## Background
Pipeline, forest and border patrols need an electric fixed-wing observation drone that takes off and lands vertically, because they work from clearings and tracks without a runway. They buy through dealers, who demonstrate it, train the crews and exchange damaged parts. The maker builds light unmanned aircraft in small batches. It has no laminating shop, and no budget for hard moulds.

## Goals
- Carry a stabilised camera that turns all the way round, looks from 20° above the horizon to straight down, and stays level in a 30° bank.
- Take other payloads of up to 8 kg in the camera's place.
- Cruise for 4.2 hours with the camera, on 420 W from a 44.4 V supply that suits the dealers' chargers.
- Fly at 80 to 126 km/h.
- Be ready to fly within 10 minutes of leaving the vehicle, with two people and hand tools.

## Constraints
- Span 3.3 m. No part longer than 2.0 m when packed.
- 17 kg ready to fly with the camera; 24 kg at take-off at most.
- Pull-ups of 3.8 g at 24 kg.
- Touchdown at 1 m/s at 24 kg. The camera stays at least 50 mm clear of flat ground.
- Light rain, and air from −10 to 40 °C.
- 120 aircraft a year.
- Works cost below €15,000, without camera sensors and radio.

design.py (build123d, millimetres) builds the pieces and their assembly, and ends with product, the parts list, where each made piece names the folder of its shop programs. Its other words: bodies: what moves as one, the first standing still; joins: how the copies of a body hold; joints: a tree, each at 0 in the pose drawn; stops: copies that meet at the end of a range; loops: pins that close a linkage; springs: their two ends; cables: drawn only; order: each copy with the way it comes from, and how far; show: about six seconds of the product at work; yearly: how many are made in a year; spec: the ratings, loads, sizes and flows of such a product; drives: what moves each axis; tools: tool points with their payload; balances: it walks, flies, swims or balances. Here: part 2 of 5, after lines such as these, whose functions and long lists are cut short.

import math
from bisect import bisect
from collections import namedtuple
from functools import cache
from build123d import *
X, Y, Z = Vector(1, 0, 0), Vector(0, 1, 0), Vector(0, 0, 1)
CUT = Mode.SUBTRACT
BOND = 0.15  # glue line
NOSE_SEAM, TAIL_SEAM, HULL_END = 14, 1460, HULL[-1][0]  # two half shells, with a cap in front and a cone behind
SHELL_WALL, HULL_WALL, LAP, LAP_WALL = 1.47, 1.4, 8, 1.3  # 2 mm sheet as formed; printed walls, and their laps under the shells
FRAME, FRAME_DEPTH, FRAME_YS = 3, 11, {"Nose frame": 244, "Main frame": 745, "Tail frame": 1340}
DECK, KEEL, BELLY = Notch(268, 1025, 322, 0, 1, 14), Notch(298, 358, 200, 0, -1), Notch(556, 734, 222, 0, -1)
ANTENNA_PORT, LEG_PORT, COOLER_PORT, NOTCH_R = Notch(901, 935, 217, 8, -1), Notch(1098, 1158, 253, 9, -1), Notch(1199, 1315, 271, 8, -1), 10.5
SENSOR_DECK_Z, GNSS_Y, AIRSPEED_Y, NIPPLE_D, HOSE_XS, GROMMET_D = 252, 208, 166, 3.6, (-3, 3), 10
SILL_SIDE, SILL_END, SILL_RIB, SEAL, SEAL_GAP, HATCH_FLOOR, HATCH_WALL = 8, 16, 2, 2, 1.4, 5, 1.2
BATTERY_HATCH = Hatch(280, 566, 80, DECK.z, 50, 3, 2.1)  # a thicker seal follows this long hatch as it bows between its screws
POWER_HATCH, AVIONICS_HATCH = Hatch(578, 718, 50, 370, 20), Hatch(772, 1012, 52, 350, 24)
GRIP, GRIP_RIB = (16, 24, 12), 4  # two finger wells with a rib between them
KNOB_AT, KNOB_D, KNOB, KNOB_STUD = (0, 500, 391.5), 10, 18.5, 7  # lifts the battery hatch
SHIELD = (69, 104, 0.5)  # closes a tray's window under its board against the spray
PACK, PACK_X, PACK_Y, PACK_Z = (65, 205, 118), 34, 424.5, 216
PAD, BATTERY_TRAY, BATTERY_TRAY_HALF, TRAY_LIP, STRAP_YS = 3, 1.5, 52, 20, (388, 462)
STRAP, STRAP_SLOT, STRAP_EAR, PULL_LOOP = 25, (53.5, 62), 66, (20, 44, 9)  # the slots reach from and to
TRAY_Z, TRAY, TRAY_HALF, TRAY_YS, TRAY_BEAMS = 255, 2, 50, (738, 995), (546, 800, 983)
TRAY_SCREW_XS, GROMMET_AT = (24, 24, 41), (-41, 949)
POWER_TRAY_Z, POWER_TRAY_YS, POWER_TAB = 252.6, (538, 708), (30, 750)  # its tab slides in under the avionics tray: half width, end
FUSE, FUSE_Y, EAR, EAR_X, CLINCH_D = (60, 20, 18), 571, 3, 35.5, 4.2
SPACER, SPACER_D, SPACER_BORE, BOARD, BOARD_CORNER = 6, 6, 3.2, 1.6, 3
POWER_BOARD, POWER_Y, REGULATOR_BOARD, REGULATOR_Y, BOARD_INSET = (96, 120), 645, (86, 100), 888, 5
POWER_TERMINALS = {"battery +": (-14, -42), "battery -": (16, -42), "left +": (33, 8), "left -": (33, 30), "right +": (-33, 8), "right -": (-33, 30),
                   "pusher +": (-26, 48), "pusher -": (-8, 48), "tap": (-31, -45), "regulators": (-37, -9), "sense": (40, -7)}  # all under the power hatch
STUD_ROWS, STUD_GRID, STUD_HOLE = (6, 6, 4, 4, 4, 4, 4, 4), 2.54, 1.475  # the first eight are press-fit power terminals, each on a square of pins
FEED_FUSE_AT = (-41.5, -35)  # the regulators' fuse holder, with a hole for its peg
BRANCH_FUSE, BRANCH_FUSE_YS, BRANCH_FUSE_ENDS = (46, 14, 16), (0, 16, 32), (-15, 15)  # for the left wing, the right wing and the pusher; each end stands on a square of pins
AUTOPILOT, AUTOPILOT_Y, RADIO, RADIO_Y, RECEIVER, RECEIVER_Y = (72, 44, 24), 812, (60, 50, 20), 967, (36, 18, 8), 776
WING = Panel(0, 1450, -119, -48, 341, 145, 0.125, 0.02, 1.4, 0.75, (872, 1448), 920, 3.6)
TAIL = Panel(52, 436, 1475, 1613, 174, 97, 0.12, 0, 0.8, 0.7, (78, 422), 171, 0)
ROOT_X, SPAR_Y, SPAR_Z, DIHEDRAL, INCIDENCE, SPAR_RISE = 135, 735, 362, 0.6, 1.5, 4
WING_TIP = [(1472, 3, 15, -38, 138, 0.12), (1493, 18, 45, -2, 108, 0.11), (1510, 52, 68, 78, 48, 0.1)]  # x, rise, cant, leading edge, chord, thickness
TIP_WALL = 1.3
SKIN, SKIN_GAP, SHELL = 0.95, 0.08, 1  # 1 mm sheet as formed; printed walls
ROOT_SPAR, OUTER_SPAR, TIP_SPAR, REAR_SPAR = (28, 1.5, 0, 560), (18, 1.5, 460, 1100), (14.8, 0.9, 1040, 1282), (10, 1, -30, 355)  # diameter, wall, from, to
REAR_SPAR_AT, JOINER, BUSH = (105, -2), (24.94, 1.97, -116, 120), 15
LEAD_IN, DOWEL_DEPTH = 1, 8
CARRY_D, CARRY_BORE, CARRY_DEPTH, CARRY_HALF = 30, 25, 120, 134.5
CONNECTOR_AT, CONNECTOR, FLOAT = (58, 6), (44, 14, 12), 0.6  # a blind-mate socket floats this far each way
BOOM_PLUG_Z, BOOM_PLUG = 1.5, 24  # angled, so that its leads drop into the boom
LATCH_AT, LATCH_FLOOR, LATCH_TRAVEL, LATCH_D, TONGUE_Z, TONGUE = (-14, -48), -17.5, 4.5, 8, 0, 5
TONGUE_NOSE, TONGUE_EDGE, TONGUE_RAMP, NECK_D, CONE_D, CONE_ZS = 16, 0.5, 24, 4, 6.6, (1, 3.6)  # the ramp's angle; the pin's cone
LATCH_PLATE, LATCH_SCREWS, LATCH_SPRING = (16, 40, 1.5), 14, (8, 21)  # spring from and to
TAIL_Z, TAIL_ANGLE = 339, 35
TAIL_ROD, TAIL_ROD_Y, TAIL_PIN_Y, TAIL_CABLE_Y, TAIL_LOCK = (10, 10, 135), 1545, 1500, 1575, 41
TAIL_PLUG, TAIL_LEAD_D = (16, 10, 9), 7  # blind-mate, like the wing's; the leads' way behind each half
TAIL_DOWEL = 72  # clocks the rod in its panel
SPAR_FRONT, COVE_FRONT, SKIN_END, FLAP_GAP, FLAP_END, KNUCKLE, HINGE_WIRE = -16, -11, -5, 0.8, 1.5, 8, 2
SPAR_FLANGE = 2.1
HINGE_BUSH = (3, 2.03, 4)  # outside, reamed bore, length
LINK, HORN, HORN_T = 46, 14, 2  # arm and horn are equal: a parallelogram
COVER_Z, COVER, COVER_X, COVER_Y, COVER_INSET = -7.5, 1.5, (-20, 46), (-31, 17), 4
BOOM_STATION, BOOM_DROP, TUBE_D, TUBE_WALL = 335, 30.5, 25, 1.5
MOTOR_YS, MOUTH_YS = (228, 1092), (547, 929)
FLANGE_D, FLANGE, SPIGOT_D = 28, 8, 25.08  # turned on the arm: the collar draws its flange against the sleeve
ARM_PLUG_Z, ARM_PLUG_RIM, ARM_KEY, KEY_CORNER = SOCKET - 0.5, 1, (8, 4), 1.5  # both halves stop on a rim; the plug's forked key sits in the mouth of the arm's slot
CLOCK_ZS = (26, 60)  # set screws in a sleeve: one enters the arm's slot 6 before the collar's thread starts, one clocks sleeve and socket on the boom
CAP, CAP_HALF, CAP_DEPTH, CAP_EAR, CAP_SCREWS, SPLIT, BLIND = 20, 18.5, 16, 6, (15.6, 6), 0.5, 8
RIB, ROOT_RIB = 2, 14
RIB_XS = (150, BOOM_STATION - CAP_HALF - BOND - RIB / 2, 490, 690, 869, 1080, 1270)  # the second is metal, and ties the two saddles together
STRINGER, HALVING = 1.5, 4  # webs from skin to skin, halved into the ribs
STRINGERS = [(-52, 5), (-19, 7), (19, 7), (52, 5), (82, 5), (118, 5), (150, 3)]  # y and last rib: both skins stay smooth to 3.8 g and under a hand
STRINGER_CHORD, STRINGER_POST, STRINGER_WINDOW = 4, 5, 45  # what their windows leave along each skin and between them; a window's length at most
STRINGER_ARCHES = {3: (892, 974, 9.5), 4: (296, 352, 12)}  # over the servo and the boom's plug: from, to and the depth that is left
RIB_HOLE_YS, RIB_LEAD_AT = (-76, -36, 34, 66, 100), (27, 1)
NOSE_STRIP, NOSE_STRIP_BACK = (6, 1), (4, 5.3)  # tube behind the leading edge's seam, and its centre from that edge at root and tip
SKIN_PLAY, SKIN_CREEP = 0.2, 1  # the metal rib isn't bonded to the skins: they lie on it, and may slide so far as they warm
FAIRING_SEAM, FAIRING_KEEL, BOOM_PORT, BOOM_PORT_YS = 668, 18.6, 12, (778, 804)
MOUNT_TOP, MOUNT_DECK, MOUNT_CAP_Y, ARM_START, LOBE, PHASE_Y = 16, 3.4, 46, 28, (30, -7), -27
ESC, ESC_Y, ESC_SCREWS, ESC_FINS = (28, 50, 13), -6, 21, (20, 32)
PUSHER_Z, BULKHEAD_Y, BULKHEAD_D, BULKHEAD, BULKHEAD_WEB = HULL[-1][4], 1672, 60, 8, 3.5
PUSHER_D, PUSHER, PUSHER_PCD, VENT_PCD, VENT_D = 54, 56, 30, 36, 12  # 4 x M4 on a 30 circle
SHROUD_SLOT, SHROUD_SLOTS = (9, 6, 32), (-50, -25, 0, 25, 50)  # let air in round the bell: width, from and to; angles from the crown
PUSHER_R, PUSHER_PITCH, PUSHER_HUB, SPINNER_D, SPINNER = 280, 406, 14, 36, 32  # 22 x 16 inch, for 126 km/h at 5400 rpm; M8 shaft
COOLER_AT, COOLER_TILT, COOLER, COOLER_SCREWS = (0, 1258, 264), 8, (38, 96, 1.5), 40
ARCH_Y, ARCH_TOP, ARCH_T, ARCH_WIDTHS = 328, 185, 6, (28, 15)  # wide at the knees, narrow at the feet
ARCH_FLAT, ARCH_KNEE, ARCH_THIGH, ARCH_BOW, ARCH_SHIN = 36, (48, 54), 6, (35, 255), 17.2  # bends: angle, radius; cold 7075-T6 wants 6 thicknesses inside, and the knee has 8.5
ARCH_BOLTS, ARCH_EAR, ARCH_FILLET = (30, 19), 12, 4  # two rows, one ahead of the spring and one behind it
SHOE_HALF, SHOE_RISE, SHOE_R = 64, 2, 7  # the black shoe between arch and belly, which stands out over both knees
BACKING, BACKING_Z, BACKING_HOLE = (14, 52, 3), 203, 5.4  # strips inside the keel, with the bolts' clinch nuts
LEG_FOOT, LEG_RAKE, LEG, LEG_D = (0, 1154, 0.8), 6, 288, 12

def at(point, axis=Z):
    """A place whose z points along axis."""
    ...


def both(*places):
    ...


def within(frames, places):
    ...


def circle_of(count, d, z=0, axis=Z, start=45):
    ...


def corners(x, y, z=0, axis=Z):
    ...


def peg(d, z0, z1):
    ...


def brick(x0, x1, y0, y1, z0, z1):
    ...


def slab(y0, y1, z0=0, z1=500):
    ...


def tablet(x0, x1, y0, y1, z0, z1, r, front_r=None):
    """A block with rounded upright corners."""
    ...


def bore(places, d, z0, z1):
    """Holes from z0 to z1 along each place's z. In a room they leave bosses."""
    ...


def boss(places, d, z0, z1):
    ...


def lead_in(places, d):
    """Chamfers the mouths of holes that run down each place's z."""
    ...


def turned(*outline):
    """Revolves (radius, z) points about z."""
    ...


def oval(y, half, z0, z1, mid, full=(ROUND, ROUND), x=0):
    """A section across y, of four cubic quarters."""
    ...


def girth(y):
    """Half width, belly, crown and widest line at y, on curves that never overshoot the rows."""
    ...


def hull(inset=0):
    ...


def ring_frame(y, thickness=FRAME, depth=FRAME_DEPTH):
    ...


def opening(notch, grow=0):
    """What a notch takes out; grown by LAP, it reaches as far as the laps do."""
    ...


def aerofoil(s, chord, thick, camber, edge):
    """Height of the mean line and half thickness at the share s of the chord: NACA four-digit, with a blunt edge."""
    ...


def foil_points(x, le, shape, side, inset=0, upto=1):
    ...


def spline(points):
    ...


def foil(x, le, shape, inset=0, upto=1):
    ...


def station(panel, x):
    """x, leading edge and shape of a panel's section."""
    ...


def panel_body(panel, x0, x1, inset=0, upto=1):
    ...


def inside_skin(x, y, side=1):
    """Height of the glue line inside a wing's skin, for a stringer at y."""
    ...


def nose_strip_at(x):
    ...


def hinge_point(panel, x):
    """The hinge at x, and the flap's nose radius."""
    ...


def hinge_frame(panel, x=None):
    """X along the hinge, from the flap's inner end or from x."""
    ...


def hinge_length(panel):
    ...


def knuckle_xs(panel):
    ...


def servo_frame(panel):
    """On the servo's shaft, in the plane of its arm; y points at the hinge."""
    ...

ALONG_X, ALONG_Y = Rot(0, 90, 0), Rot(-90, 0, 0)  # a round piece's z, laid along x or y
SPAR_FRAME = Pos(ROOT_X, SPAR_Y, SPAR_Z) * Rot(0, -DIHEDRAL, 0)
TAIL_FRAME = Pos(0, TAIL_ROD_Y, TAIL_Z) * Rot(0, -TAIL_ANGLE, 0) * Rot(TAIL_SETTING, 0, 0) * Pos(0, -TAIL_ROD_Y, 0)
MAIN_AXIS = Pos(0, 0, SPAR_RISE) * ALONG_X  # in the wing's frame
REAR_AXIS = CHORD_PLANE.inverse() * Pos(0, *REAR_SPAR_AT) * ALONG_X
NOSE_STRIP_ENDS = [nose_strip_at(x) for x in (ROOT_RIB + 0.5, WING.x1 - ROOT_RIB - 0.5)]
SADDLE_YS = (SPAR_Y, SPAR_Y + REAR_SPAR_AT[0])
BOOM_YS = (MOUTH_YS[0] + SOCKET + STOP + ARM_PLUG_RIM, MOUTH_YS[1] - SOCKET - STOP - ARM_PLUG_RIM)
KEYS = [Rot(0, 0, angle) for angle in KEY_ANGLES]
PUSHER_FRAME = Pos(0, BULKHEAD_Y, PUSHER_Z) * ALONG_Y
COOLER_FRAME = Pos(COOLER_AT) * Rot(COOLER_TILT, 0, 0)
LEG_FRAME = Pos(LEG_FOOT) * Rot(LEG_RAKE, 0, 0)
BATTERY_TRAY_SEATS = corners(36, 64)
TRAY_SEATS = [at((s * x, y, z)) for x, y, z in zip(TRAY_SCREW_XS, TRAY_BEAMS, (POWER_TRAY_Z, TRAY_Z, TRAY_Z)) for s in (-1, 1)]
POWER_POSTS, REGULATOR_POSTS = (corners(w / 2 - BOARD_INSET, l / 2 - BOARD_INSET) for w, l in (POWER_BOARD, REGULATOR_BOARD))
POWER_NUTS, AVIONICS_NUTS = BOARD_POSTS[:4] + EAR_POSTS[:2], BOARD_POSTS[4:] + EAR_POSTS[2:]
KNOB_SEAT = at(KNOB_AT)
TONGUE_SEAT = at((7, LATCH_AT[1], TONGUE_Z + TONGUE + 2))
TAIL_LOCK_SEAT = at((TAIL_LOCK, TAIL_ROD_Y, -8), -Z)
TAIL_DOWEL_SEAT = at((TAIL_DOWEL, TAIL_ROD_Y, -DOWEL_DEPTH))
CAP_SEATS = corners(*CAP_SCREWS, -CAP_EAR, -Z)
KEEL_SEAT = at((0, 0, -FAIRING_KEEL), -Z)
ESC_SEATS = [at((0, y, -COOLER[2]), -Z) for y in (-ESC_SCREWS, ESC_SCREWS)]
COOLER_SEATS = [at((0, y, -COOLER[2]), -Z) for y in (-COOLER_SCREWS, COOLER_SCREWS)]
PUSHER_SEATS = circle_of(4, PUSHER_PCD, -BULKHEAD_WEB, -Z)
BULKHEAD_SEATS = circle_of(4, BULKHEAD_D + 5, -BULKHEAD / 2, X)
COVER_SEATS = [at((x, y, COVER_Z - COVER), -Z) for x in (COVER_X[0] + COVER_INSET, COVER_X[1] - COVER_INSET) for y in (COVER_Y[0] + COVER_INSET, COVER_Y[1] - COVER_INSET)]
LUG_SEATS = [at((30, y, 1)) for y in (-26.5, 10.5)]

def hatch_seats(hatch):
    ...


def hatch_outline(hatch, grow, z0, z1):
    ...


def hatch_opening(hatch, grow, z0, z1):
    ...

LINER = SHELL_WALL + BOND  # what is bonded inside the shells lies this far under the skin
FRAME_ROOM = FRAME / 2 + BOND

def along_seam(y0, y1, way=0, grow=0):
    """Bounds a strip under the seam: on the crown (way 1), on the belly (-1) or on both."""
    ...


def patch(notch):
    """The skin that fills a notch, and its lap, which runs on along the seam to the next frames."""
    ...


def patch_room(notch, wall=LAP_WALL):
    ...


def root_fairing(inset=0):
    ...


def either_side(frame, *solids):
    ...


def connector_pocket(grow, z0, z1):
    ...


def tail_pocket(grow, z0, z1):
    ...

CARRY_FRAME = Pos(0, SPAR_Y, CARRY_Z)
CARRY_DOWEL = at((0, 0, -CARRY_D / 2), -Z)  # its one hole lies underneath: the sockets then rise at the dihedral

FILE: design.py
def make_cooler_frame():
    w, l, _ = COOLER
    with BuildPart() as frame:
        add(patch(COOLER_PORT))
        add(patch_room(COOLER_PORT), mode=CUT)
        add(COOLER_FRAME * tablet(-w / 2, w / 2, -l / 2, l / 2, 0, 6.5, 8))
        add(COOLER_FRAME * tablet(-ESC[0] / 2 - 1, ESC[0] / 2 + 1, -ESC[1] / 2 - 4, ESC[1] / 2 + 4, -1, 8, 2), mode=CUT)
        add(COOLER_FRAME * tablet(-w / 2 - 0.5, w / 2 + 0.5, -l / 2 - 0.5, l / 2 + 0.5, -6, 0, 8.5), mode=CUT)
        bore(within([COOLER_FRAME], COOLER_SEATS), 2.3, -10, 0)
    return frame.part


def make_tail_cone():
    rod, pin, cable = (Pos(0, y, 0) * ALONG_X for y in (TAIL_ROD_Y, TAIL_PIN_Y, TAIL_CABLE_Y))
    start, (width, *slot) = FRAME_YS["Tail frame"] + FRAME_ROOM, SHROUD_SLOT
    with BuildPart() as room:
        add([hull(HULL_WALL) & slab(TAIL_SEAM + FRAME, BULKHEAD_Y - BULKHEAD - FRAME), hull(LINER + LAP_WALL) & slab(start - 1, TAIL_SEAM + FRAME + 1)])
        add(either_side(TAIL_FRAME, panel_body(TAIL, 20, TAIL.x0 - 2.5, HULL_WALL, 0.8)))
        add(either_side(TAIL_FRAME, *(brick(36, TAIL.x0, y - half, y + half, -15, 15) for y, half in ((TAIL_PIN_Y, 4.5), (TAIL_ROD_Y, 7.5), (TAIL_CABLE_Y, TAIL_PLUG[0] / 2 + 2)))), mode=CUT)
        add([ring_frame(TAIL_ROD_Y, 4, 8), slab(TAIL_ROD_Y - 2, TAIL_ROD_Y + 2, TAIL_Z - 4)], mode=CUT)  # a web carries both rods across
        add(either_side(TAIL_FRAME, rod * peg(TAIL_ROD[0] + 5, TAIL_ROD[1] - 3, TAIL.x0)), mode=CUT)
    with BuildPart() as tail:
        add([hull() & slab(TAIL_SEAM + BOND, HULL_END + 1), hull(LINER) & (slab(TAIL_SEAM - LAP, TAIL_SEAM + 1) + along_seam(start, TAIL_SEAM))])
        add(either_side(TAIL_FRAME, panel_body(TAIL, 20, TAIL.x0)))
        add(room.part, mode=CUT)
        bore([PUSHER_FRAME], BULKHEAD_D + 0.2, -BULKHEAD, 60)
        bore([PUSHER_FRAME], BULKHEAD_D - 5, -BULKHEAD - FRAME - 1, 0)
        add([PUSHER_FRAME * Rot(0, 0, angle) * Rot(90, 0, 0) * tablet(-width / 2, width / 2, *slot, 25, 40, 4) for angle in SHROUD_SLOTS], mode=CUT)
        bore(within([PUSHER_FRAME], BULKHEAD_SEATS), 3.4, -5, 1)
        bore(within([PUSHER_FRAME], BULKHEAD_SEATS), 6.2, 0, 5)
        add(either_side(TAIL_FRAME, rod * peg(TAIL_ROD[0] + 0.3, TAIL_ROD[1] - 1, TAIL.x0 + 1), pin * peg(4.3, 30, TAIL.x0 + 1), cable * peg(TAIL_LEAD_D, 22, TAIL.x0)), mode=CUT)
        add(either_side(TAIL_FRAME, tail_pocket(0.1, -TAIL_PLUG[2] - FLOAT, 1)), mode=CUT)
        add(either_side(TAIL_FRAME, TAIL_LOCK_SEAT * peg(3.4, -10, 1), TAIL_LOCK_SEAT * peg(6.2, 0, 6)), mode=CUT)
        for axis, d in ((rod, TAIL_ROD[0] + 0.3), (pin, 4.3)):
            lead_in(both(TAIL_FRAME * axis * Pos(0, 0, TAIL.x0)), d)
    return tail.part


def hatch_lid(hatch, outline, grip=False, humps=()):
    """outline(grow) bounds it; humps stand on the hull."""
    floor, seats, middle = hatch.sill + hatch.gap, hatch_seats(hatch), (hatch.y0 + hatch.y1) / 2
    bounds, (w, l, depth) = outline(-0.4) & slab(0, HULL_END, floor), GRIP
    wells = lambda grow: Pos(0, middle, girth(middle)[2]) * tablet(-w - GRIP_RIB / 2 - grow, w + GRIP_RIB / 2 + grow, -l / 2 - grow, l / 2 + grow, -depth - grow, 5, 10 + grow)
    with BuildPart() as room:
        add(hull(HATCH_WALL) & (outline(-0.4 - HATCH_WALL) & slab(0, HULL_END, floor + 2)))
        bore(seats, KNOB_D + 3.4, 0, 100)
        if grip:
            add(wells(HATCH_WALL), mode=CUT)
    with BuildPart() as lid:
        add([solid & bounds for solid in (hull(), *humps)])
        add(room.part, mode=CUT)
        add(hatch_opening(hatch, 0.4, floor - 1, floor + 3), mode=CUT)
        if grip:
            add(wells(0) - brick(-GRIP_RIB / 2, GRIP_RIB / 2, hatch.y0, hatch.y1, 0, 500), mode=CUT)
        boss(seats, 8, 0, hatch.gap + 1)  # stops that set the seal's squeeze
        bore(seats, KNOB_D + 0.5, HATCH_FLOOR, 100)
        bore(seats, 4.5, -1, HATCH_FLOOR + 1)
    return lid.part


def make_battery_hatch():
    shell = hatch_lid(BATTERY_HATCH, lambda grow: opening(DECK, grow) & slab(0, BATTERY_HATCH.y1 + grow))
    with BuildPart() as lid:
        add(shell)
        boss([KNOB_SEAT], KNOB_D + 1, -10, 0)
        bore([KNOB_SEAT], 5, -KNOB_STUD - 1, 1)
    return lid.part


def make_power_hatch():
    return hatch_lid(POWER_HATCH, lambda grow: hatch_outline(POWER_HATCH, grow, 300, 450), True, root_fairing())


def make_avionics_hatch():
    return hatch_lid(AVIONICS_HATCH, lambda grow: hatch_outline(AVIONICS_HATCH, grow, 300, 450), True)


def hatch_seal(hatch):
    with BuildPart() as seal:
        add(hatch_outline(hatch, -0.8, 0, hatch.seal))
        add(hatch_opening(hatch, 0.8, -1, hatch.seal + 1), mode=CUT)
        bore([Pos(0, 0, -hatch.sill) * seat for seat in hatch_seats(hatch)], 8.5, -1, hatch.seal + 1)
    return seal.part


def make_battery_hatch_seal():
    return hatch_seal(BATTERY_HATCH)


def make_power_hatch_seal():
    return hatch_seal(POWER_HATCH)


def make_avionics_hatch_seal():
    return hatch_seal(AVIONICS_HATCH)


KNOB_PROFILE = [(0, -KNOB_STUD), (1.5, -KNOB_STUD), (2, 0.5 - KNOB_STUD), (2, -2), (1.5, -2), (1.5, 0), (KNOB_D / 2, 0), (KNOB_D / 2, KNOB - 1.5), (KNOB_D / 2 - 1.5, KNOB), (0, KNOB)]


def make_hatch_knob():
    with BuildPart() as knob:
        turned(*KNOB_PROFILE)
    return knob.part


TRAY_REACH, TRAY_WINDOWS, TRAY_WINDOW = PACK[1] / 2 + PAD, [Pos(0, y, 0) for y in (-64, 0, 64)], 48


def strap_ears():
    """The straps stay threaded through these, and lie open over the sill while the packs are changed."""
    ys = [y - PACK_Y for y in STRAP_YS]
    with BuildSketch() as ears:
        with Locations(*((0, y) for y in ys)):
            RectangleRounded(2 * STRAP_EAR, STRAP + 10, 4)
        with Locations(*((s * sum(STRAP_SLOT) / 2, y) for y in ys for s in (-1, 1))):
            RectangleRounded(STRAP_SLOT[1] - STRAP_SLOT[0], STRAP + 2, 1, mode=CUT)
    return ears.sketch


def make_battery_tray():
    end, floor, ears = TRAY_REACH + BATTERY_TRAY / 2, BATTERY_TRAY / 2, strap_ears()
    with BuildPart() as tray:
        with BuildSketch(Plane.YZ):
            with BuildLine():
                FilletPolyline((-end, TRAY_LIP), (-end, floor), (end, floor), (end, TRAY_LIP), radius=2 * BATTERY_TRAY)
            trace(line_width=BATTERY_TRAY)
        extrude(amount=BATTERY_TRAY_HALF, both=True)
        extrude(ears, BATTERY_TRAY, dir=Z)
        bore(BATTERY_TRAY_SEATS, 3.4, -1, 3)
        bore(TRAY_WINDOWS, TRAY_WINDOW, -1, 3)
    return tray.part


def make_battery_pad():
    with BuildPart() as pad:
        with BuildSketch():
            RectangleRounded(2 * BATTERY_TRAY_HALF, PACK[1] - 6, 6)
        extrude(amount=PAD)
        bore(BATTERY_TRAY_SEATS, 8, -1, PAD + 1)
    return pad.part


END_PAD = TRAY_LIP - BATTERY_TRAY - PAD


def make_battery_end_pad():
    """On a lip of the tray: it gives to a long pack, and keeps the cut edge off it."""
    with BuildPart() as pad:
        with BuildSketch():
            RectangleRounded(2 * BATTERY_TRAY_HALF, END_PAD, 3)
        extrude(amount=PAD)
    return pad.part


def make_battery_divider():
    """Stuck on one pack: it gives when the cells swell."""
    with BuildPart() as divider:
        with BuildSketch():
            RectangleRounded(PACK[2] - 16, PACK[1] - 16, 6)
        extrude(amount=PAD)
    return divider.part


def flat(places):
    return [Pos(place.position.X, place.position.Y, 0) for place in places]


def tray_holes(board, y, seats, nuts):
    add(tablet(-32, 32, y - board[1] / 2 + 12, y + board[1] / 2 - 12, -1, TRAY + 1, 8), mode=CUT)
    bore(flat(seats), 3.4, -1, TRAY + 1)
    bore(flat(nuts), CLINCH_D, -1, TRAY + 1)


def make_power_tray():
    """Its lugs are bolted on through the power hatch. With those and two screws out, it slides forward and leaves through the battery hatch."""
    with BuildPart() as tray:
        add(tablet(-TRAY_HALF, TRAY_HALF, *POWER_TRAY_YS, 0, TRAY, 8))
        add(tablet(-POWER_TAB[0], POWER_TAB[0], POWER_Y, POWER_TAB[1], 0, TRAY, 3))
        tray_holes(POWER_BOARD, POWER_Y, TRAY_SEATS[:2], POWER_NUTS)
        add([tablet(-26, 26, FUSE_Y - 8, FUSE_Y + 8, -1, TRAY + 1, 6), tablet(-20, 20, POWER_TRAY_YS[1] - 4, POWER_TAB[1] - 10, -1, TRAY + 1, 8)], mode=CUT)
    return tray.part


def make_avionics_tray():
    with BuildPart() as tray:
        add(tablet(-TRAY_HALF, TRAY_HALF, *TRAY_YS, 0, TRAY, 8))
        tray_holes(REGULATOR_BOARD, REGULATOR_Y, TRAY_SEATS[2:], AVIONICS_NUTS)
        bore([Pos(*GROMMET_AT, 0)], GROMMET_D, -1, TRAY + 1)
        add([tablet(-26, 26, RADIO_Y - 20, RADIO_Y + 8, -1, TRAY + 1, 8), tablet(-38, 38, POWER_TAB[1] + 2, RECEIVER_Y - RECEIVER[1] / 2, -1, TRAY + 1, 6)], mode=CUT)
    return tray.part


def make_splash_shield():
    with BuildPart() as shield:
        with BuildSketch():
            RectangleRounded(*SHIELD[:2], 6)
        extrude(amount=SHIELD[2])
    return shield.part


def make_board_spacer():
    with BuildPart() as spacer:
        turned((SPACER_BORE / 2, 0), (SPACER_D / 2, 0), (SPACER_D / 2, SPACER), (SPACER_BORE / 2, SPACER))
    return spacer.part


def bare_board(size, posts):
    with BuildPart() as board:
        with BuildSketch():
            RectangleRounded(*size, BOARD_CORNER)
        extrude(amount=BOARD)
        bore(posts, 3.2, -1, BOARD + 1)
    return board.part


def make_power_board():
    blank = bare_board(POWER_BOARD, POWER_POSTS)
    with BuildPart() as board:
        add(blank)
        with BuildSketch():
            for terminal, rows in [*zip(POWER_TERMINALS.values(), STUD_ROWS), *(((x, y), 4) for x in BRANCH_FUSE_ENDS for y in BRANCH_FUSE_YS)]:
                with Locations(terminal), GridLocations(STUD_GRID, STUD_GRID, rows, rows):
                    Circle(STUD_HOLE / 2)
            with Locations(FEED_FUSE_AT):
                Circle(1.35)
        extrude(amount=BOARD, mode=CUT)
    return board.part


def make_regulator_board():
    return bare_board(REGULATOR_BOARD, REGULATOR_POSTS)


def make_autopilot_damper():
    """Two screw heads on the tray set its heading; the autopilot is stuck on flush with its edges."""
    with BuildPart() as pad:
        with BuildSketch():
            RectangleRounded(*AUTOPILOT[:2], 3)
            RectangleRounded(AUTOPILOT[0] - 40, AUTOPILOT[1] - 20, 4, mode=CUT)
        extrude(amount=PAD)
        bore(within([Pos(0, -AUTOPILOT_Y, 0)], flat(TRAY_SEATS[2:4])), 5.8, -1, PAD + 1)
    return pad.part


def fin_window(z0, z1):
    return tablet(-ESC_FINS[0] / 2 - 1, ESC_FINS[0] / 2 + 1, -ESC_FINS[1] / 2 - 1, ESC_FINS[1] / 2 + 1, z0, z1, 2)


def make_cooler_plate():
    w, l, t = COOLER
    with BuildPart() as plate:
        add(tablet(-w / 2, w / 2, -l / 2, l / 2, -t, 0, 8))
        add(fin_window(-t - 1, 1), mode=CUT)
        bore(ESC_SEATS + COOLER_SEATS, 3.4, -t - 1, 1)
    return plate.part


BULKHEAD_PROFILE = [(6, 0), (BULKHEAD_D / 2 - 0.5, 0), (BULKHEAD_D / 2, -0.5), (BULKHEAD_D / 2, 0.5 - BULKHEAD), (BULKHEAD_D / 2 - 0.5, -BULKHEAD), (24, -BULKHEAD), (24, -BULKHEAD_WEB), (6, -BULKHEAD_WEB)]
VENTS = circle_of(4, VENT_PCD, start=0)


def make_tail_bulkhead():
    with BuildPart() as bulkhead:
        turned(*BULKHEAD_PROFILE)
        bore(PUSHER_SEATS, 4.5, -BULKHEAD, 1)
        bore(VENTS, VENT_D, -BULKHEAD, 1)
        bore(BULKHEAD_SEATS, 3, -12, 0)
    return bulkhead.part


SPINNER_OGIVE, SPINNER_TIP, SPINNER_THREAD, SPINNER_BORE, TOMMY_Z = 45, 2, 15, 19, 23.5
SPINNER_RECESS = (27, 2.5)  # over the heads of the propeller's screws


def spinner_ogive():
    return RadiusArc((SPINNER_D / 2, 0), (SPINNER_TIP, SPINNER), -SPINNER_OGIVE)


def make_spinner():
    ogive = spinner_ogive()
    with BuildPart() as spinner:
        with BuildSketch(Plane.XZ):
            with BuildLine():
                Polyline((SPINNER_TIP, SPINNER), (0, SPINNER), (0, 0), (SPINNER_D / 2, 0))
                add(ogive)
            make_face()
        revolve(axis=Axis.Z)
        bore([Pos()], SPINNER_RECESS[0], -1, SPINNER_RECESS[1])
        bore([Pos()], 8, -1, SPINNER_THREAD)
        bore([Pos()], 6.8, 0, SPINNER_BORE)
        bore([at((0, 0, TOMMY_Z), X)], 3, -20, 20)  # for a tommy bar
    return spinner.part


# Undercarriage
def arch_path():
    """Half of the arch's centre line, from the middle to the left foot."""
    with BuildLine() as path:
        line = Line((0, 0), (ARCH_FLAT, 0))
        for (angle, radius), run in ((ARCH_KNEE, ARCH_THIGH), (ARCH_BOW, ARCH_SHIN)):
            arc = JernArc(line @ 1, line % 1, radius, -angle)
            line = Line(arc @ 1, arc @ 1 + arc % 1 * run)
    return path.line, line


ARCH_FRAME = Pos(0, ARCH_Y, ARCH_TOP - ARCH_T / 2)
SHIN = arch_path()[1]
FOOT_PLACE = Location(Plane(((SHIN @ 1).X, 0, (SHIN @ 1).Y), x_dir=Y, z_dir=(-(SHIN % 1).X, 0, -(SHIN % 1).Y)))
KNEE_DROP = ARCH_KNEE[1] * (1 - math.cos(math.radians(ARCH_KNEE[0])))


def arch_plan(half):
    """The top of the arch as seen from above, with an ear for each bolt."""
    with BuildSketch() as outline:
        Rectangle(2 * half, ARCH_WIDTHS[0])
        with GridLocations(2 * ARCH_BOLTS[0], 0, 2, 1):
            SlotCenterToCenter(2 * ARCH_BOLTS[1], ARCH_EAR, rotation=90)
        fillet([v for v in outline.vertices() if abs(v.X) < half - 1 and abs(v.Y) < ARCH_BOLTS[1] - 1], ARCH_FILLET)
        with GridLocations(2 * ARCH_BOLTS[0], 2 * ARCH_BOLTS[1], 2, 2):
            Circle(2.25, mode=CUT)
    return outline.sketch


def make_front_arch():
    path, outline, (wide, narrow) = Wire(arch_path()[0].edges()), arch_plan(160), ARCH_WIDTHS
    taper = [(wide / 2, -KNEE_DROP), (narrow / 2, (SHIN @ 0).Y), (narrow / 2, -200), (wide, -200), (wide, -KNEE_DROP)]
    with BuildPart() as arch:
        sweep(Plane.YZ * Face.make_rect(2 * wide, ARCH_T), Rot(90, 0, 0) * path)
        mirror(about=Plane.YZ)
        extrude(outline, 200, both=True, mode=Mode.INTERSECT)
        for side in (1, -1):
            extrude(Face(Wire.make_polygon([(0, side * y, z) for y, z in taper])), 200, both=True, mode=CUT)
    return arch.part


def make_arch_shoe():
    """The arch bears on it between the bolts only, and is free to spring outside them."""
    outline, edge = arch_plan(SHOE_HALF + 2), ARCH_BOLTS[0] + ARCH_EAR / 2
    side = [(SHOE_HALF, ARCH_TOP + 30), (SHOE_HALF, ARCH_TOP + SHOE_RISE), (edge, ARCH_TOP)]
    with BuildPart() as shoe:
        with BuildSketch(Plane.XZ.offset(-ARCH_Y)) as profile:
            Polygon(*((-x, z) for x, z in side), *side[::-1], align=None)
            fillet([v for v in profile.vertices() if abs(v.Y - side[1][1]) < 0.01], SHOE_R)
        extrude(amount=ARCH_WIDTHS[0], both=True)
        extrude(Pos(0, ARCH_Y, ARCH_TOP - 1) * outline, 40, dir=Z, mode=Mode.INTERSECT)
        add(either_side(Pos(0, ARCH_Y, ARCH_TOP), tablet(edge + 4, SHOE_HALF - 3, 2 - ARCH_WIDTHS[0] / 2, ARCH_WIDTHS[0] / 2 - 2, SHOE_RISE + 3, 40, 2)), mode=CUT)
        add(hull(-BOND), mode=CUT)
    return shoe.part


BACKING_NUTS = [Pos(0, y, BACKING[2]) for y in (-ARCH_BOLTS[1], ARCH_BOLTS[1])]


def make_arch_backing():
    with BuildPart() as strip:
        with BuildSketch():
            RectangleRounded(*BACKING[:2], 3)
        extrude(amount=BACKING[2])
        bore(BACKING_NUTS, BACKING_HOLE, -BACKING[2] - 1, 1)
    return strip.part


def make_front_foot():
    w, t = ARCH_WIDTHS[1] / 2, ARCH_T / 2
    with BuildPart() as foot:
        add(tablet(-w - 1.5, w + 1.5, -t - 1.5, t + 1.5, -2.4, 12, 1.5))
        fillet(foot.edges().group_by(Axis.Z)[0], 1)
        add(brick(-w, w, -t, t, 0, 13), mode=CUT)
    return foot.part


def tube(d, wall, z0, z1):
    with BuildPart() as length:
        with BuildSketch(Plane.XY.offset(z0)):
            Circle(d / 2)
            Circle(d / 2 - wall, mode=CUT)
        extrude(amount=z1 - z0)
    return length.part


def nosed(d, wall, z0, z1):
    """Tube or, without a wall, rod, with a lead-in on its first end."""
    with BuildPart() as length:
        add(tube(d, wall, z0, z1) if wall else peg(d, z0, z1))
        chamfer(length.edges().filter_by(GeomType.CIRCLE).group_by(Axis.Z)[0].sort_by(SortBy.RADIUS)[-1], nose_of(wall))
    return length.part


def nose_of(wall):
    return 0.6 if 0 < wall <= LEAD_IN else LEAD_IN


REAR_STRUT = (LEG_D, 1.5, 3, LEG)


def make_rear_strut():
    return tube(*REAR_STRUT)


def make_rear_foot():
    with BuildPart() as foot:
        turned((0, 0), (6.5, 0), (7.5, 1), (7.5, 12), (LEG_D / 2, 12), (LEG_D / 2, REAR_STRUT[2]), (0, REAR_STRUT[2]))
    return foot.part


def make_leg_fairing():
    section = lambda z, across, along: Pos(0, 0, z) * Wire([Edge.make_ellipse(across, along)])
    with BuildPart() as room:
        add(Solid.make_loft([section(70, 7.7, 10), section(236, 12, 19.5)], ruled=True))
    with BuildPart() as fairing:
        add(Solid.make_loft([section(12, 7.5, 8), section(256, 13.7, 22)], ruled=True))
        add(room.part, mode=CUT)
        add(LEG_FRAME.inverse() * hull(-0.3), mode=CUT)
        bore([Pos()], LEG_D + 0.2, 0, 260)
    return fairing.part


# Wing
def skin_section(x, side):
    _, le, shape = station(WING, x)
    outer, inner = foil_points(x, le, shape, side, 0, 1 - 0.8 * SKIN / shape[0]), foil_points(x, le, shape, side, SKIN)
    for points in (outer, inner):
        points[0] += Z * side * SKIN_GAP
    heel = [outer[-1], *(Vector(x, y, side * SKIN_GAP) for y in (le + shape[0], inner[-1].Y)), inner[-1]]
    return Wire([spline(outer), *(Edge.make_line(a, b) for a, b in zip(heel, heel[1:])), spline(inner[::-1]), Edge.make_line(inner[0], outer[0])])


def flap_bay(panel, x0, x1, front):
    """All that lies behind a line along the hinge, between two stations."""
    return (hinge_frame(panel) * brick(-100, 700, front, 150, -40, 40)) & brick(x0, x1, -300, 1900, -35, 35)


def cover_outline(grow, z0, z1):
    return tablet(COVER_X[0] - grow, COVER_X[1] + grow, COVER_Y[0] - grow, COVER_Y[1] + grow, z0, z1, 4 + grow)


SKIN_XS = (WING.x0 + BOND, WING.x1 - BOND)
AILERON_BAY = flap_bay(WING, WING.flap[0] - FLAP_END, WING.x1 + 10, SKIN_END)
SADDLE_WINDOW = tablet(BOOM_STATION - CAP_HALF - 1, BOOM_STATION + CAP_HALF + 1, -20, REAR_SPAR_AT[0] + CAP / 2 + 3, -40, 0, 2.5)
SERVO_WINDOW = servo_frame(WING) * Pos(0, 0, COVER_Z) * Rot(-WING.tilt, 0, 0) * cover_outline(0.7, -8, 4)


@cache
def wing_skin(side):
    with BuildPart() as skin:
        add(Solid.make_loft([skin_section(x, side) for x in SKIN_XS], ruled=True))
        add([AILERON_BAY] if side > 0 else [AILERON_BAY, SADDLE_WINDOW, SERVO_WINDOW], mode=CUT)
    return skin.part


def make_left_upper_skin():
    return wing_skin(1)


def make_left_lower_skin():
    return wing_skin(-1)


def make_right_upper_skin():
    return mirror(make_left_upper_skin(), Plane.YZ)


def make_right_lower_skin():
    return mirror(make_left_lower_skin(), Plane.YZ)

def make_rib(number):
    """The plywood ribs slide on the spars, so that the skins can grow and shrink over them."""
    x, le, shape = station(WING, RIB_XS[number - 1])
    chord, cove = shape[0], WING.hinge + (SPAR_FRONT - 0.3) / shape[0]
    spar = next((d for d, _, x0, x1 in (ROOT_SPAR, OUTER_SPAR, TIP_SPAR) if x0 < x < x1), 0)
    end, slot = cove if x > WING.flap[0] else 0.93, STRINGER / 2 + 0.1
    with BuildPart() as rib:
        extrude(Face(foil(-RIB / 2, le, shape, SKIN + (SKIN_PLAY if number == 2 else BOND), end)), RIB, dir=X)
        add(slab(le, nose_strip_at(x).Y + NOSE_STRIP[0] / 2 + BOND, -30, 30), mode=CUT)
        add([slab(y - slot, y + slot, inside_skin(x, y) - HALVING - 0.1, 40) for y, last in STRINGERS if number <= last], mode=CUT)
        bore([MAIN_AXIS], spar + 0.2, -RIB, RIB)
        if x < BOOM_STATION:
            bore([REAR_AXIS], REAR_SPAR[0] + 0.2, -RIB, RIB)
            add(Pos(0, 0, BOOM_PLUG_Z - CONNECTOR_AT[1]) * connector_pocket(0.1, -RIB, RIB), mode=CUT)  # for the boom's leads, and its socket
            bore([at((0, *RIB_LEAD_AT), X)], GROMMET_D, -RIB, RIB)
        for y in RIB_HOLE_YS[:2 if x < BOOM_STATION else 5]:
            if 0.09 < (y - le) / chord < end - 0.08:
                mean, half = aerofoil((y - le) / chord, *shape)
                bore([at((0, y, mean), X)], round(min(2 * half - 10, 0.07 * chord)), -RIB, RIB)
    return rib.part


def make_stringer(number):
    """Stands between the skins, and spaces the ribs; y runs outboard."""
    y, last = STRINGERS[number - 1]
    xs = [ROOT_RIB + 0.5, *RIB_XS[:last - 1], RIB_XS[last - 1] + RIB / 2]
    top, bottom = ([(x, inside_skin(x, y, side)) for x in xs] for side in (1, -1))
    x0, x1, left = STRINGER_ARCHES.get(number, (0, 0, 0))
    posts = sorted(x for x in (*xs, x0, x1) if x and not x0 < x < x1)
    with BuildPart() as stringer:
        with BuildSketch(Plane.YZ):
            with BuildLine():
                Spline(*top)
                Line(top[-1], bottom[-1])
                Spline(*bottom[::-1])
                Line(bottom[0], top[0])
            make_face()
            for k, x in enumerate(RIB_XS[:last]):
                with Locations((x, inside_skin(x, y) - HALVING)):
                    Rectangle(RIB + 2 * (SKIN_CREEP if k == 1 else 0.1), 50, align=(Align.CENTER, Align.MAX), mode=CUT)
            if left:
                with Locations(((x0 + x1) / 2, inside_skin((x0 + x1) / 2, y) - left)):
                    RectangleRounded(x1 - x0, 50, 4, align=(Align.CENTER, Align.MAX), mode=CUT)
            for start, end in zip(posts, posts[1:]):
                run = end - start - STRINGER_POST - RIB
                count = math.ceil(run / (STRINGER_WINDOW + STRINGER_POST)) * (start != x0)
                for x in (start + (STRINGER_POST + RIB) / 2 + run * (k + 0.5) / count for k in range(count)):
                    upper, lower = (min(side * inside_skin(x + s * STRINGER_WINDOW / 2, y, side) for s in (-1, 1)) - STRINGER_CHORD for side in (1, -1))
                    if upper + lower > 3:
                        with Locations((x, (upper - lower) / 2)):
                            RectangleRounded(run / count - STRINGER_POST, upper + lower, min(3, (upper + lower) / 3), mode=CUT)
        extrude(amount=STRINGER / 2, both=True)
    return stringer.part


NOSE_TUBE = (*NOSE_STRIP, 0, round((NOSE_STRIP_ENDS[1] - NOSE_STRIP_ENDS[0]).length))


def make_nose_strip():
    return tube(*NOSE_TUBE)


@cache
def make_left_root_rib():
    ly = LATCH_AT[1]
    with BuildPart() as room:
        add(panel_body(WING, 2.5, ROOT_RIB + 1, SKIN + BOND + 1.4, 0.85))
        bore([MAIN_AXIS], ROOT_SPAR[0] + 4, 0, 20)
        bore([REAR_AXIS], REAR_SPAR[0] + 4, 0, 20)
        add([brick(0, 20, ly - 11, ly + 11, -9, TONGUE_SEAT.position.Z), brick(0, 20, ly - 1, ly + 1, -30, 0), connector_pocket(1.8, 0, 20)], mode=CUT)
        add(brick(0, 5, 0, REAR_SPAR_AT[0], -30, 30), mode=CUT)  # takes the boom's torque from the spar to the rear pin
    with BuildPart() as rib:
        add(panel_body(WING, 0, ROOT_RIB, SKIN + BOND, 0.95))
        add(room.part, mode=CUT)
        bore([MAIN_AXIS], ROOT_SPAR[0] + 0.2, -1, 20)
        bore([REAR_AXIS], REAR_SPAR[0] + 0.2, -1, 20)
        add([connector_pocket(0.1, -1, CONNECTOR[2]), connector_pocket(-1.5, 0, 20), brick(-1, 12, ly - 8.1, ly + 8.1, TONGUE_Z - 0.1, TONGUE_Z + TONGUE + 0.1)], mode=CUT)
        bore([TONGUE_SEAT], 2.3, -14.5, 1)
        bore([TONGUE_SEAT], 3.2, -3, 1)
        bore([TONGUE_SEAT], 6, 0, 25)
    return rib.part


def make_right_root_rib():
    return mirror(make_left_root_rib(), Plane.YZ)


@cache
def make_left_wing_tip():
    def section(x, rise, cant, le, chord, thick, wall=0):
        """With a wall, the smaller section that is left hollow."""
        nose, inner = 3 * wall, chord - 9 * wall
        return Pos(x, 0, rise) * Rot(0, -cant, 0) * foil(0, le + nose, (inner, (thick * chord - 2 * wall) / inner, WING.camber, WING.edge * chord / WING.c1 * (not wall)), 0, 0.72 if wall else 1)
    rows, front = [(WING.x1, 0, 0, WING.le1, WING.c1, WING.thick), *WING_TIP], WING.hinge + (SPAR_FRONT - 1) / WING.c1
    x, rise, cant, *_ = rows[-1]
    with BuildPart() as room:
        add(Solid.make_loft([section(*row, TIP_WALL) for row in rows]))
        add([Pos(x, 0, rise) * Rot(0, -cant, 0) * brick(-10, 10, 0, 150, -20, 20), brick(0, WING.x1 + TIP_WALL, -100, 150, -20, 20)], mode=CUT)
        extrude(Face(Pos(0, 0, 0.5) * foil(WING.x1 - ROOT_RIB - 1, WING.le1 + 8, (WING.c1 - 20, 0.095, WING.camber, 1), 0, 0.62)), ROOT_RIB + 4, dir=X)
    with BuildPart() as tip:
        add(Solid.make_loft([section(*row) for row in rows]))
        add(panel_body(WING, WING.x1 - ROOT_RIB, WING.x1 + 1, SKIN + BOND, front))
        add(room.part, mode=CUT)
        wire_hole(WING)
    return tip.part


def make_right_wing_tip():
    return mirror(make_left_wing_tip(), Plane.YZ)


def make_root_spar():
    return tube(*ROOT_SPAR)


def make_outer_spar():
    return tube(*OUTER_SPAR)


def make_tip_spar():
    return tube(*TIP_SPAR)


def make_rear_spar():
    return nosed(*REAR_SPAR)


def make_wing_joiner():
    return nosed(*JOINER)


BUSH_PROFILE = [(OUTER_SPAR[0] / 2 + 0.05, 0), (JOINER[0] / 2 - 0.5, 0), (JOINER[0] / 2, 0.5), (JOINER[0] / 2, BUSH), (OUTER_SPAR[0] / 2 + 0.05, BUSH)]


def make_spar_bush():
    with BuildPart() as bush:
        turned(*BUSH_PROFILE)
    return bush.part


CARRY_SOCKETS = both(CARRY_FRAME.inverse() * SPAR_FRAME * ALONG_X * Pos(0, 0, CARRY_HALF - ROOT_X))


def make_carry_through():
    with BuildPart() as carry:
        Cylinder(CARRY_D / 2, 2 * CARRY_HALF, rotation=(0, 90, 0))
        bore(CARRY_SOCKETS, CARRY_BORE, -CARRY_DEPTH, 1)
        lead_in(CARRY_SOCKETS, CARRY_BORE)
        bore([CARRY_DOWEL], 4, -DOWEL_DEPTH - 1, 1)
    return carry.part


def tongue_sketch():
    way, root = NECK_D / 2 + 0.2, TONGUE_SEAT.position.X - LATCH_AT[0]
    with BuildSketch() as outline:
        with Locations((0, -TONGUE_NOSE)):
            RectangleRounded(16, TONGUE_NOSE + root + 5, 2, align=(Align.CENTER, Align.MIN))
        with Locations((0, 0.4)):
            SlotCenterToCenter(0.8, LATCH_D + 0.3, rotation=90, mode=CUT)
        Polygon((-way, 0), (-way, 1.5 - TONGUE_NOSE), (-way - 1, -0.5 - TONGUE_NOSE), (way + 1, -0.5 - TONGUE_NOSE), (way, 1.5 - TONGUE_NOSE), (way, 0), align=None, mode=CUT)
        with Locations((0, root)):
            Circle(1.6, mode=CUT)
    return outline.sketch.face()


def make_latch_tongue():
    """From the wing's root into the fuselage; y points outboard. Its ramp lifts the pin, whose neck passes the slot; then the pin's cone drops into the eye and draws the wing home."""
    outline = tongue_sketch()
    with BuildPart() as tongue:
        extrude(outline, TONGUE, dir=Z)
        add(Pos(0, -TONGUE_NOSE, TONGUE_EDGE) * Rot(TONGUE_RAMP, 0, 0) * slab(-2, 20, 0, 10), mode=CUT)
    return tongue.part


NECK = (TONGUE_Z - LATCH_TRAVEL - 0.5, CONE_ZS[0])
BUTTON_Z = LATCH_FLOOR - LATCH_PLATE[2] - LATCH_TRAVEL - 0.5
LATCH_PIN_PROFILE = [(0, BUTTON_Z), (LATCH_D / 2 - 0.5, BUTTON_Z), (LATCH_D / 2, BUTTON_Z + 0.5), (LATCH_D / 2, LATCH_FLOOR), (LATCH_D / 2 + 1.5, LATCH_FLOOR), (LATCH_D / 2 + 1.5, LATCH_FLOOR + 1.5), (LATCH_D / 2, LATCH_FLOOR + 1.5),
                     (LATCH_D / 2, NECK[0]), (NECK_D / 2, NECK[0]), (NECK_D / 2, NECK[1]), (CONE_D / 2, CONE_ZS[0]), (LATCH_D / 2, CONE_ZS[1]),
                     (LATCH_D / 2, LATCH_SPRING[0]), (2.5, LATCH_SPRING[0]), (2.5, LATCH_SPRING[0] + 3), (0, LATCH_SPRING[0] + 3)]


def make_latch_pin():
    with BuildPart() as pin:
        turned(*LATCH_PIN_PROFILE)
    return pin.part


SPRING_D, SPRING_WIRE, SPRING_FREE = 7, 0.6, 17


def make_latch_spring():
    return tube(SPRING_D, SPRING_WIRE, 0, LATCH_SPRING[1] - LATCH_SPRING[0])


def make_latch_plate():
    with BuildPart() as plate:
        with BuildSketch():
            RectangleRounded(*LATCH_PLATE[:2], 6)
            Circle(LATCH_D / 2 + 0.2, mode=CUT)
            with GridLocations(0, 2 * LATCH_SCREWS, 1, 2):
                Circle(1.25, mode=CUT)
        extrude(amount=LATCH_PLATE[2])
    return plate.part


# Ailerons, ruddervators and their servos
def flap_section(panel, x, inset=0):
    _, le, shape = station(panel, x)
    centre, r = hinge_point(panel, x)
    aft = Vector(x, le + shape[0], 0) - centre
    way, taper = aft.normalized(), math.asin((r - panel.edge) / aft.length)
    up, r = X.cross(way), r - inset
    reach, edge = (min(aft.length - 2, (r - 0.5) / math.sin(taper)), 0.5) if inset else (aft.length, panel.edge)
    cheek = [centre + (way * math.sin(taper) + up * s * math.cos(taper)) * r for s in (1, -1)]
    heel = [cheek[1], centre + way * reach - up * edge, centre + way * reach + up * edge, cheek[0]]
    return Wire([Edge.make_three_point_arc(cheek[0], centre - way * r, cheek[1]), *(Edge.make_line(a, b) for a, b in zip(heel, heel[1:]))])


def flap_clearance(panel, x0, x1):
    rings = [Wire.make_circle(r + FLAP_GAP, Plane(centre, z_dir=X)) for centre, r in (hinge_point(panel, x) for x in (x0, x1))]
    return Solid.make_loft(rings, ruled=True)


def knuckles(panel):
    ear = [brick(-KNUCKLE / 2, KNUCKLE / 2, COVE_FRONT + 1, 0, -2.4, 2.4), ALONG_X * peg(5.6, -KNUCKLE / 2, KNUCKLE / 2)]
    return [hinge_frame(panel) * Pos(x, 0, 0) * solid for x in knuckle_xs(panel) for solid in ear]


def wire_place(panel):
    return hinge_frame(panel) * Pos(knuckle_xs(panel)[0] - KNUCKLE, 0, 0) * ALONG_X


def wire_length(panel):
    """It ends in the open at the tip, where it is drawn out to take the flap off."""
    return round(hinge_length(panel) - knuckle_xs(panel)[0] + KNUCKLE + (20 if panel is TAIL else 30))


def wire_hole(panel):
    bore([wire_place(panel)], HINGE_WIRE + 0.25, -0.5, wire_length(panel) + 20)


def bush_places(panel, in_flap):
    """One in each knuckle and one in the flap beside it, bonded in while threaded on a wire. z points out of the seat."""
    face = -KNUCKLE / 2 - 0.3 * in_flap
    return [hinge_frame(panel) * at((x + face, 0, 0), X if in_flap else -X) for x in knuckle_xs(panel)]


def bush_seats(panel, in_flap):
    bore(bush_places(panel, in_flap), HINGE_BUSH[0] + 0.1, -HINGE_BUSH[2], 0.1)


def make_hinge_bush():
    d, hole, length = HINGE_BUSH
    return tube(d, (d - hole) / 2, -length, 0)


HORN_OUTLINE = [(-3.6, -HORN), (8, 1), (20, 1), (20, -5), (1.5, -HORN - 5.5), (-3.6, -HORN - 3)]  # y, z from the hinge


def horn_blank(grow, t):
    face = Face(Wire.make_polygon([(-t / 2, y, z) for y, z in HORN_OUTLINE]))
    return Solid.extrude(Face(face.outer_wire().offset_2d(grow, Kind.INTERSECTION)) if grow else face, (t, 0, 0))


@cache
def flap(panel):
    (x0, x1), frame = panel.flap, hinge_frame(panel)
    horn = hinge_frame(panel, panel.servo) * Rot(panel.tilt, 0, 0)
    with BuildPart() as room:
        add(Solid.make_loft([flap_section(panel, x, SHELL) for x in (x0 + 1.2, x1 - 1.2)], ruled=True))
        add([frame * brick(x - KNUCKLE - 1, x + KNUCKLE + 1, -12, 5, -12, 12) for x in knuckle_xs(panel)] + [horn * brick(-4, 4, -12, 23, -14, 14)], mode=CUT)
    with BuildPart() as surface:
        add(Solid.make_loft([flap_section(panel, x) for x in (x0, x1)], ruled=True))
        add(room.part, mode=CUT)
        add([frame * brick(x - KNUCKLE / 2 - 0.3, x + KNUCKLE / 2 + 0.3, -12, 3.6, -12, 12) for x in knuckle_xs(panel)], mode=CUT)
        add([horn * horn_blank(0.1, HORN_T + 0.2), horn * brick(-HORN_T / 2 - 0.1, HORN_T / 2 + 0.1, 10, 20.1, -14, -4)], mode=CUT)
        wire_hole(panel)
        bush_seats(panel, True)
        bore([at(hinge_point(panel, x)[0] + Y * 7 - Z * 0.4 * bool(panel.camber), X) for x in (x0, x1)], 4, -3, 3)  # drains
    return surface.part


def make_left_aileron():
    return flap(WING)


def make_right_aileron():
    return mirror(make_left_aileron(), Plane.YZ)


def make_left_ruddervator():
    return flap(TAIL)


def make_right_ruddervator():
    return mirror(make_left_ruddervator(), Plane.YZ)


@cache
def make_left_aileron_spar():
    x0, x1 = RIB_XS[4] + RIB / 2 + BOND, WING.x1 - BOND
    with BuildPart() as spar:
        add(panel_body(WING, x0, x1, SKIN + BOND))
        add(hinge_frame(WING) * brick(-20, 700, SPAR_FRONT, SKIN_END - 1, -20, 20), mode=Mode.INTERSECT)
        add(flap_clearance(WING, x0 - 1, x1 + 1), mode=CUT)
        add(panel_body(WING, x0 + 2, x1 - 2, SKIN + BOND + SPAR_FLANGE) & hinge_frame(WING) * brick(-20, 700, SPAR_FRONT - 1, COVE_FRONT, -20, 20), mode=CUT)  # a channel, open to the front
        add(knuckles(WING))
        wire_hole(WING)
        bush_seats(WING, False)
    return spar.part


def make_right_aileron_spar():
    return mirror(make_left_aileron_spar(), Plane.YZ)


def hinge_wire(panel):
    with BuildPart() as wire:
        Cylinder(HINGE_WIRE / 2, wire_length(panel), align=(Align.CENTER, Align.CENTER, Align.MIN))
    return wire.part


def make_aileron_hinge_wire():
    return hinge_wire(WING)


def make_tail_hinge_wire():
    return hinge_wire(TAIL)


def make_control_horn():
    with BuildPart() as horn:
        add(horn_blank(0, HORN_T))
        fillet(horn.edges().filter_by(Axis.X), 2)
        bore([at((0, 0, -HORN), X)], 2, -HORN_T, HORN_T)
    return horn.part


def servo_pocket():
    with BuildPart() as pocket:
        add(cover_outline(-1.2, COVER_Z - 3, 5.6))
        add([seat * brick(-3.25, 3.25, -3.25, 3.25, -20, 5) for seat in COVER_SEATS], mode=CUT)
    return pocket.part


@cache
def make_left_servo_frame():
    frame = servo_frame(WING)
    with BuildPart() as seat:
        add(frame * cover_outline(3.5, COVER_Z - 3, -1.5))
        add(panel_body(WING, WING.servo - 40, WING.servo + 70, SKIN + BOND), mode=Mode.INTERSECT)
        add(frame * cover_outline(0, COVER_Z, -3))
        add([frame * servo_pocket(), frame * cover_outline(0.3, -14, COVER_Z)], mode=CUT)
        bore([MAIN_AXIS], OUTER_SPAR[0] + 0.4, WING.servo - 40, WING.servo + 70)
        bore(within([frame], COVER_SEATS), 1.7, -9, 0)
    return seat.part


def make_right_servo_frame():
    return mirror(make_left_servo_frame(), Plane.YZ)


@cache
def make_left_servo_cover():
    def blister(inset):
        rows = [(-27, 3, 1.6), (-18, 7.8, 8), (-7, 8.8, 12), (5, 8.8, 12.2), (COVER_Y[1] + inset, 8.6, 12)]  # y, half width, depth
        return Solid.make_loft([oval(y, half - inset, COVER_Z - 1 - depth + inset, COVER_Z + 4, COVER_Z - 1, (0.8, 0.85), -4) for y, half, depth in rows[bool(inset):]])
    with BuildPart() as cover:
        add(blister(0))
        add(brick(-30, 30, -40, 40, COVER_Z - 0.5, 10), mode=CUT)
        add(cover_outline(0, COVER_Z - COVER, COVER_Z))
        add(blister(1), mode=CUT)
        boss(LUG_SEATS, 5, COVER_Z - 1.5, -2)
        add([brick(x, x + 3, -21, 5, COVER_Z - 0.5, -5) for x in (7, 33)])  # the servo's bed
        bore(LUG_SEATS, 1.7, -8, 0)
        bore(COVER_SEATS, 2.5, -3, 1)
    return cover.part


def make_right_servo_cover():
    return mirror(make_left_servo_cover(), Plane.YZ)


@cache
def make_left_tail_panel():
    _, le, (chord, thick, _, edge) = station(TAIL, TAIL.x1)
    tip = [foil(TAIL.x1 + x, le + back, (chord - less, thick * slim, 0, edge)) for x, back, less, slim in ((9, 9, 9, 0.82), (14, 26, 30, 0.45))]
    frame, (x0, x1) = servo_frame(TAIL), TAIL.flap
    rod, pin, cable = (Pos(0, y, 0) * ALONG_X for y in (TAIL_ROD_Y, TAIL_PIN_Y, TAIL_CABLE_Y))
    with BuildPart() as room:
        add(panel_body(TAIL, TAIL.x0 + 2.5, TAIL.x1 - 2, SHELL, TAIL.hinge - 0.075))
        add(panel_body(TAIL, TAIL.x0 + 3, x0 - 4, SHELL + 0.2, 0.9))
        add([rod * peg(TAIL_ROD[0] + 3, TAIL.x0, TAIL_ROD[2] + 2), brick(TAIL.x0, TAIL_ROD[2] + 1, TAIL_ROD_Y - 0.6, TAIL_ROD_Y + 0.6, -15, 15), pin * peg(8, TAIL.x0, TAIL.x0 + 14)], mode=CUT)
        add(brick(TAIL.x0, TAIL.x0 + TAIL_PLUG[2] + 1.5, TAIL_CABLE_Y - TAIL_PLUG[0] / 2 - 2, TAIL_CABLE_Y + TAIL_PLUG[0] / 2 + 2, -15, 15), mode=CUT)
        add(frame * cover_outline(2.5, -14, -1.5), mode=CUT)
        bore([TAIL_DOWEL_SEAT], 7, -10, 30)
        web = lambda x, back=0: Vector(x, station(TAIL, x)[1] + station(TAIL, x)[2][0] / 3 + back, 0)
        extrude(Face(Wire.make_polygon([web(225), web(TAIL.x1), web(TAIL.x1, 1.4), web(225, 1.4)])), 15, both=True, mode=CUT)
        for x in (270, 350):
            add(brick(x, x + SHELL, 1400, 1750, -15, 15) - [at(web(x, back), X) * peg(6, -1, 2) for back in (-10, 11)], mode=CUT)
    with BuildPart() as panel:
        add(Solid.make_loft([foil(*station(TAIL, TAIL.x0)), foil(*station(TAIL, TAIL.x1)), *tip], ruled=True))
        add(frame * cover_outline(0, COVER_Z, -5))
        add(room.part, mode=CUT)
        add(flap_bay(TAIL, x0 - 1.8, x1 + 1.8, SKIN_END + 1.8), mode=CUT)
        add(flap_clearance(TAIL, x0 - 1.8, x1 + 1.8), mode=CUT)
        add([k & panel_body(TAIL, TAIL.x0, TAIL.x1, 0.3) for k in knuckles(TAIL)])
        wire_hole(TAIL)
        bush_seats(TAIL, False)
        bore([TAIL_DOWEL_SEAT], 3.1, -10, 2 * DOWEL_DEPTH)
        add([frame * servo_pocket(), frame * cover_outline(0.3, -14, COVER_Z)], mode=CUT)
        bore(within([frame], COVER_SEATS), 1.7, -8, 0)
        add([rod * peg(TAIL_ROD[0] + 0.2, 0, TAIL_ROD[2]), pin * peg(4.1, 0, TAIL.x0 + 12), tail_pocket(0.1, -1, TAIL_PLUG[2]), cable * peg(TAIL_LEAD_D, 0, TAIL.x0 + TAIL_PLUG[2] + 2)], mode=CUT)
    return panel.part


def make_right_tail_panel():
    return mirror(make_left_tail_panel(), Plane.YZ)


def make_tail_rod():
    body = nosed(TAIL_ROD[0], 0, *TAIL_ROD[1:])
    with BuildPart() as rod:
        add(body)
        bore([at((0, 0, z), Y) for z in (TAIL_LOCK, TAIL_DOWEL)], 3, -TAIL_ROD[0], TAIL_ROD[0])
    return rod.part


# Booms
def cradle(y0, y1):
    bore([ALONG_Y], TUBE_D, y0, y1)


def cap_threads(y=0):
    bore([Pos(0, y, 0) * seat for seat in corners(*CAP_SCREWS, SPLIT)], 3, -1, BLIND)


SADDLE_EYES = ((BOOM_DROP, ROOT_SPAR[0] + 0.1, 17.5), (BOOM_DROP + REAR_SPAR_AT[1], REAR_SPAR[0] + 0.1, 8.5))  # height, bore, outer radius


def saddle_sketch(rise, eye, radius):
    foot = CAP / 2
    lean = math.atan2(rise - 12, -foot) - math.asin(radius / math.hypot(foot, rise - 12)) - math.pi / 2  # of the flank that runs into the eye
    flank = (radius * math.cos(lean), rise + radius * math.sin(lean))
    with BuildSketch(Plane.YZ) as outline:
        with BuildLine():
            Polyline((-flank[0], flank[1]), (-foot, 12), (-foot, SPLIT), (foot, SPLIT), (foot, 12), flank)
            ThreePointArc(flank, (0, rise + radius), (-flank[0], flank[1]))
        shape = make_face()
        if radius > foot:
            fillet([v for v in shape.vertices() if abs(v.Y - 12) < 0.01], 8)
        with Locations((0, rise)):
            Circle(eye / 2, mode=CUT)
    return outline.sketch.face()


def saddle(rise, eye, radius):
    profile = saddle_sketch(rise, eye, radius)
    with BuildPart() as block:
        extrude(profile, CAP_HALF, both=True)
        cradle(-30, 30)
        cap_threads()
    return block.part


def make_main_saddle():
    return saddle(*SADDLE_EYES[0])


def make_rear_saddle():
    return saddle(*SADDLE_EYES[1])


CAP_OUTLINE = [(CAP_HALF, -SPLIT), (CAP_HALF, -7), (8, -CAP_DEPTH), (-8, -CAP_DEPTH), (-CAP_HALF, -7), (-CAP_HALF, -SPLIT)]


def make_clamp_cap():
    with BuildPart() as cap:
        with BuildSketch(Plane.XZ):
            Polygon(*CAP_OUTLINE[::-1], align=None)
            Circle(TUBE_D / 2, mode=CUT)
        extrude(amount=CAP / 2, both=True)
        with BuildSketch(Plane.XY.offset(-CAP_EAR)):
            with GridLocations(2 * CAP_SCREWS[0] + 6, 2 * CAP_SCREWS[1], 2, 2):
                SlotCenterToCenter(6, 6)
        extrude(amount=-CAP_DEPTH, mode=CUT)
        bore(CAP_SEATS, 3.4, -CAP_EAR, 1)
        bore([KEEL_SEAT], 3, -10, 0)  # its screw pins the tube against turning
    return cap.part


BOOM_TUBE, NOTCH = (TUBE_D, TUBE_WALL, *BOOM_YS), 3.2
SLEEVE_HOLES = [key * at((0, 0, MOUTH_YS[k % 2] + (1, -1)[k % 2] * CLOCK_ZS[1]), Y) for k, key in enumerate(KEYS)]  # for either side


def make_boom_tube():
    with BuildPart() as boom:
        add(tube(*BOOM_TUBE))
        bore([at((0, 0, y), Y) for y in SADDLE_YS] + SLEEVE_HOLES, NOTCH, 0, TUBE_D)
        bore([at((0, 0, y), -Y) for y in BOOM_PORT_YS], BOOM_PORT, 0, TUBE_D)
    return boom.part


def arm_outside(reach):
    """From the plug's end to the motor's."""
    end, r = reach + ARM_PLUG_Z - ARM_PLUG_RIM, SPIGOT_D / 2
    return [(r - 0.5, end), (r, end - 1), (r, reach), (FLANGE_D / 2, reach), (FLANGE_D / 2, reach - FLANGE), (TUBE_D / 2, reach - FLANGE), (TUBE_D / 2, ARM_START + 0.5), (TUBE_D / 2 - 0.5, ARM_START)]


def keel_holes(end):
    """One for the left arm, one for the right."""
    return [key * at((0, 0, MOUNT_CAP_Y), Y) for key in KEYS[end::2]]
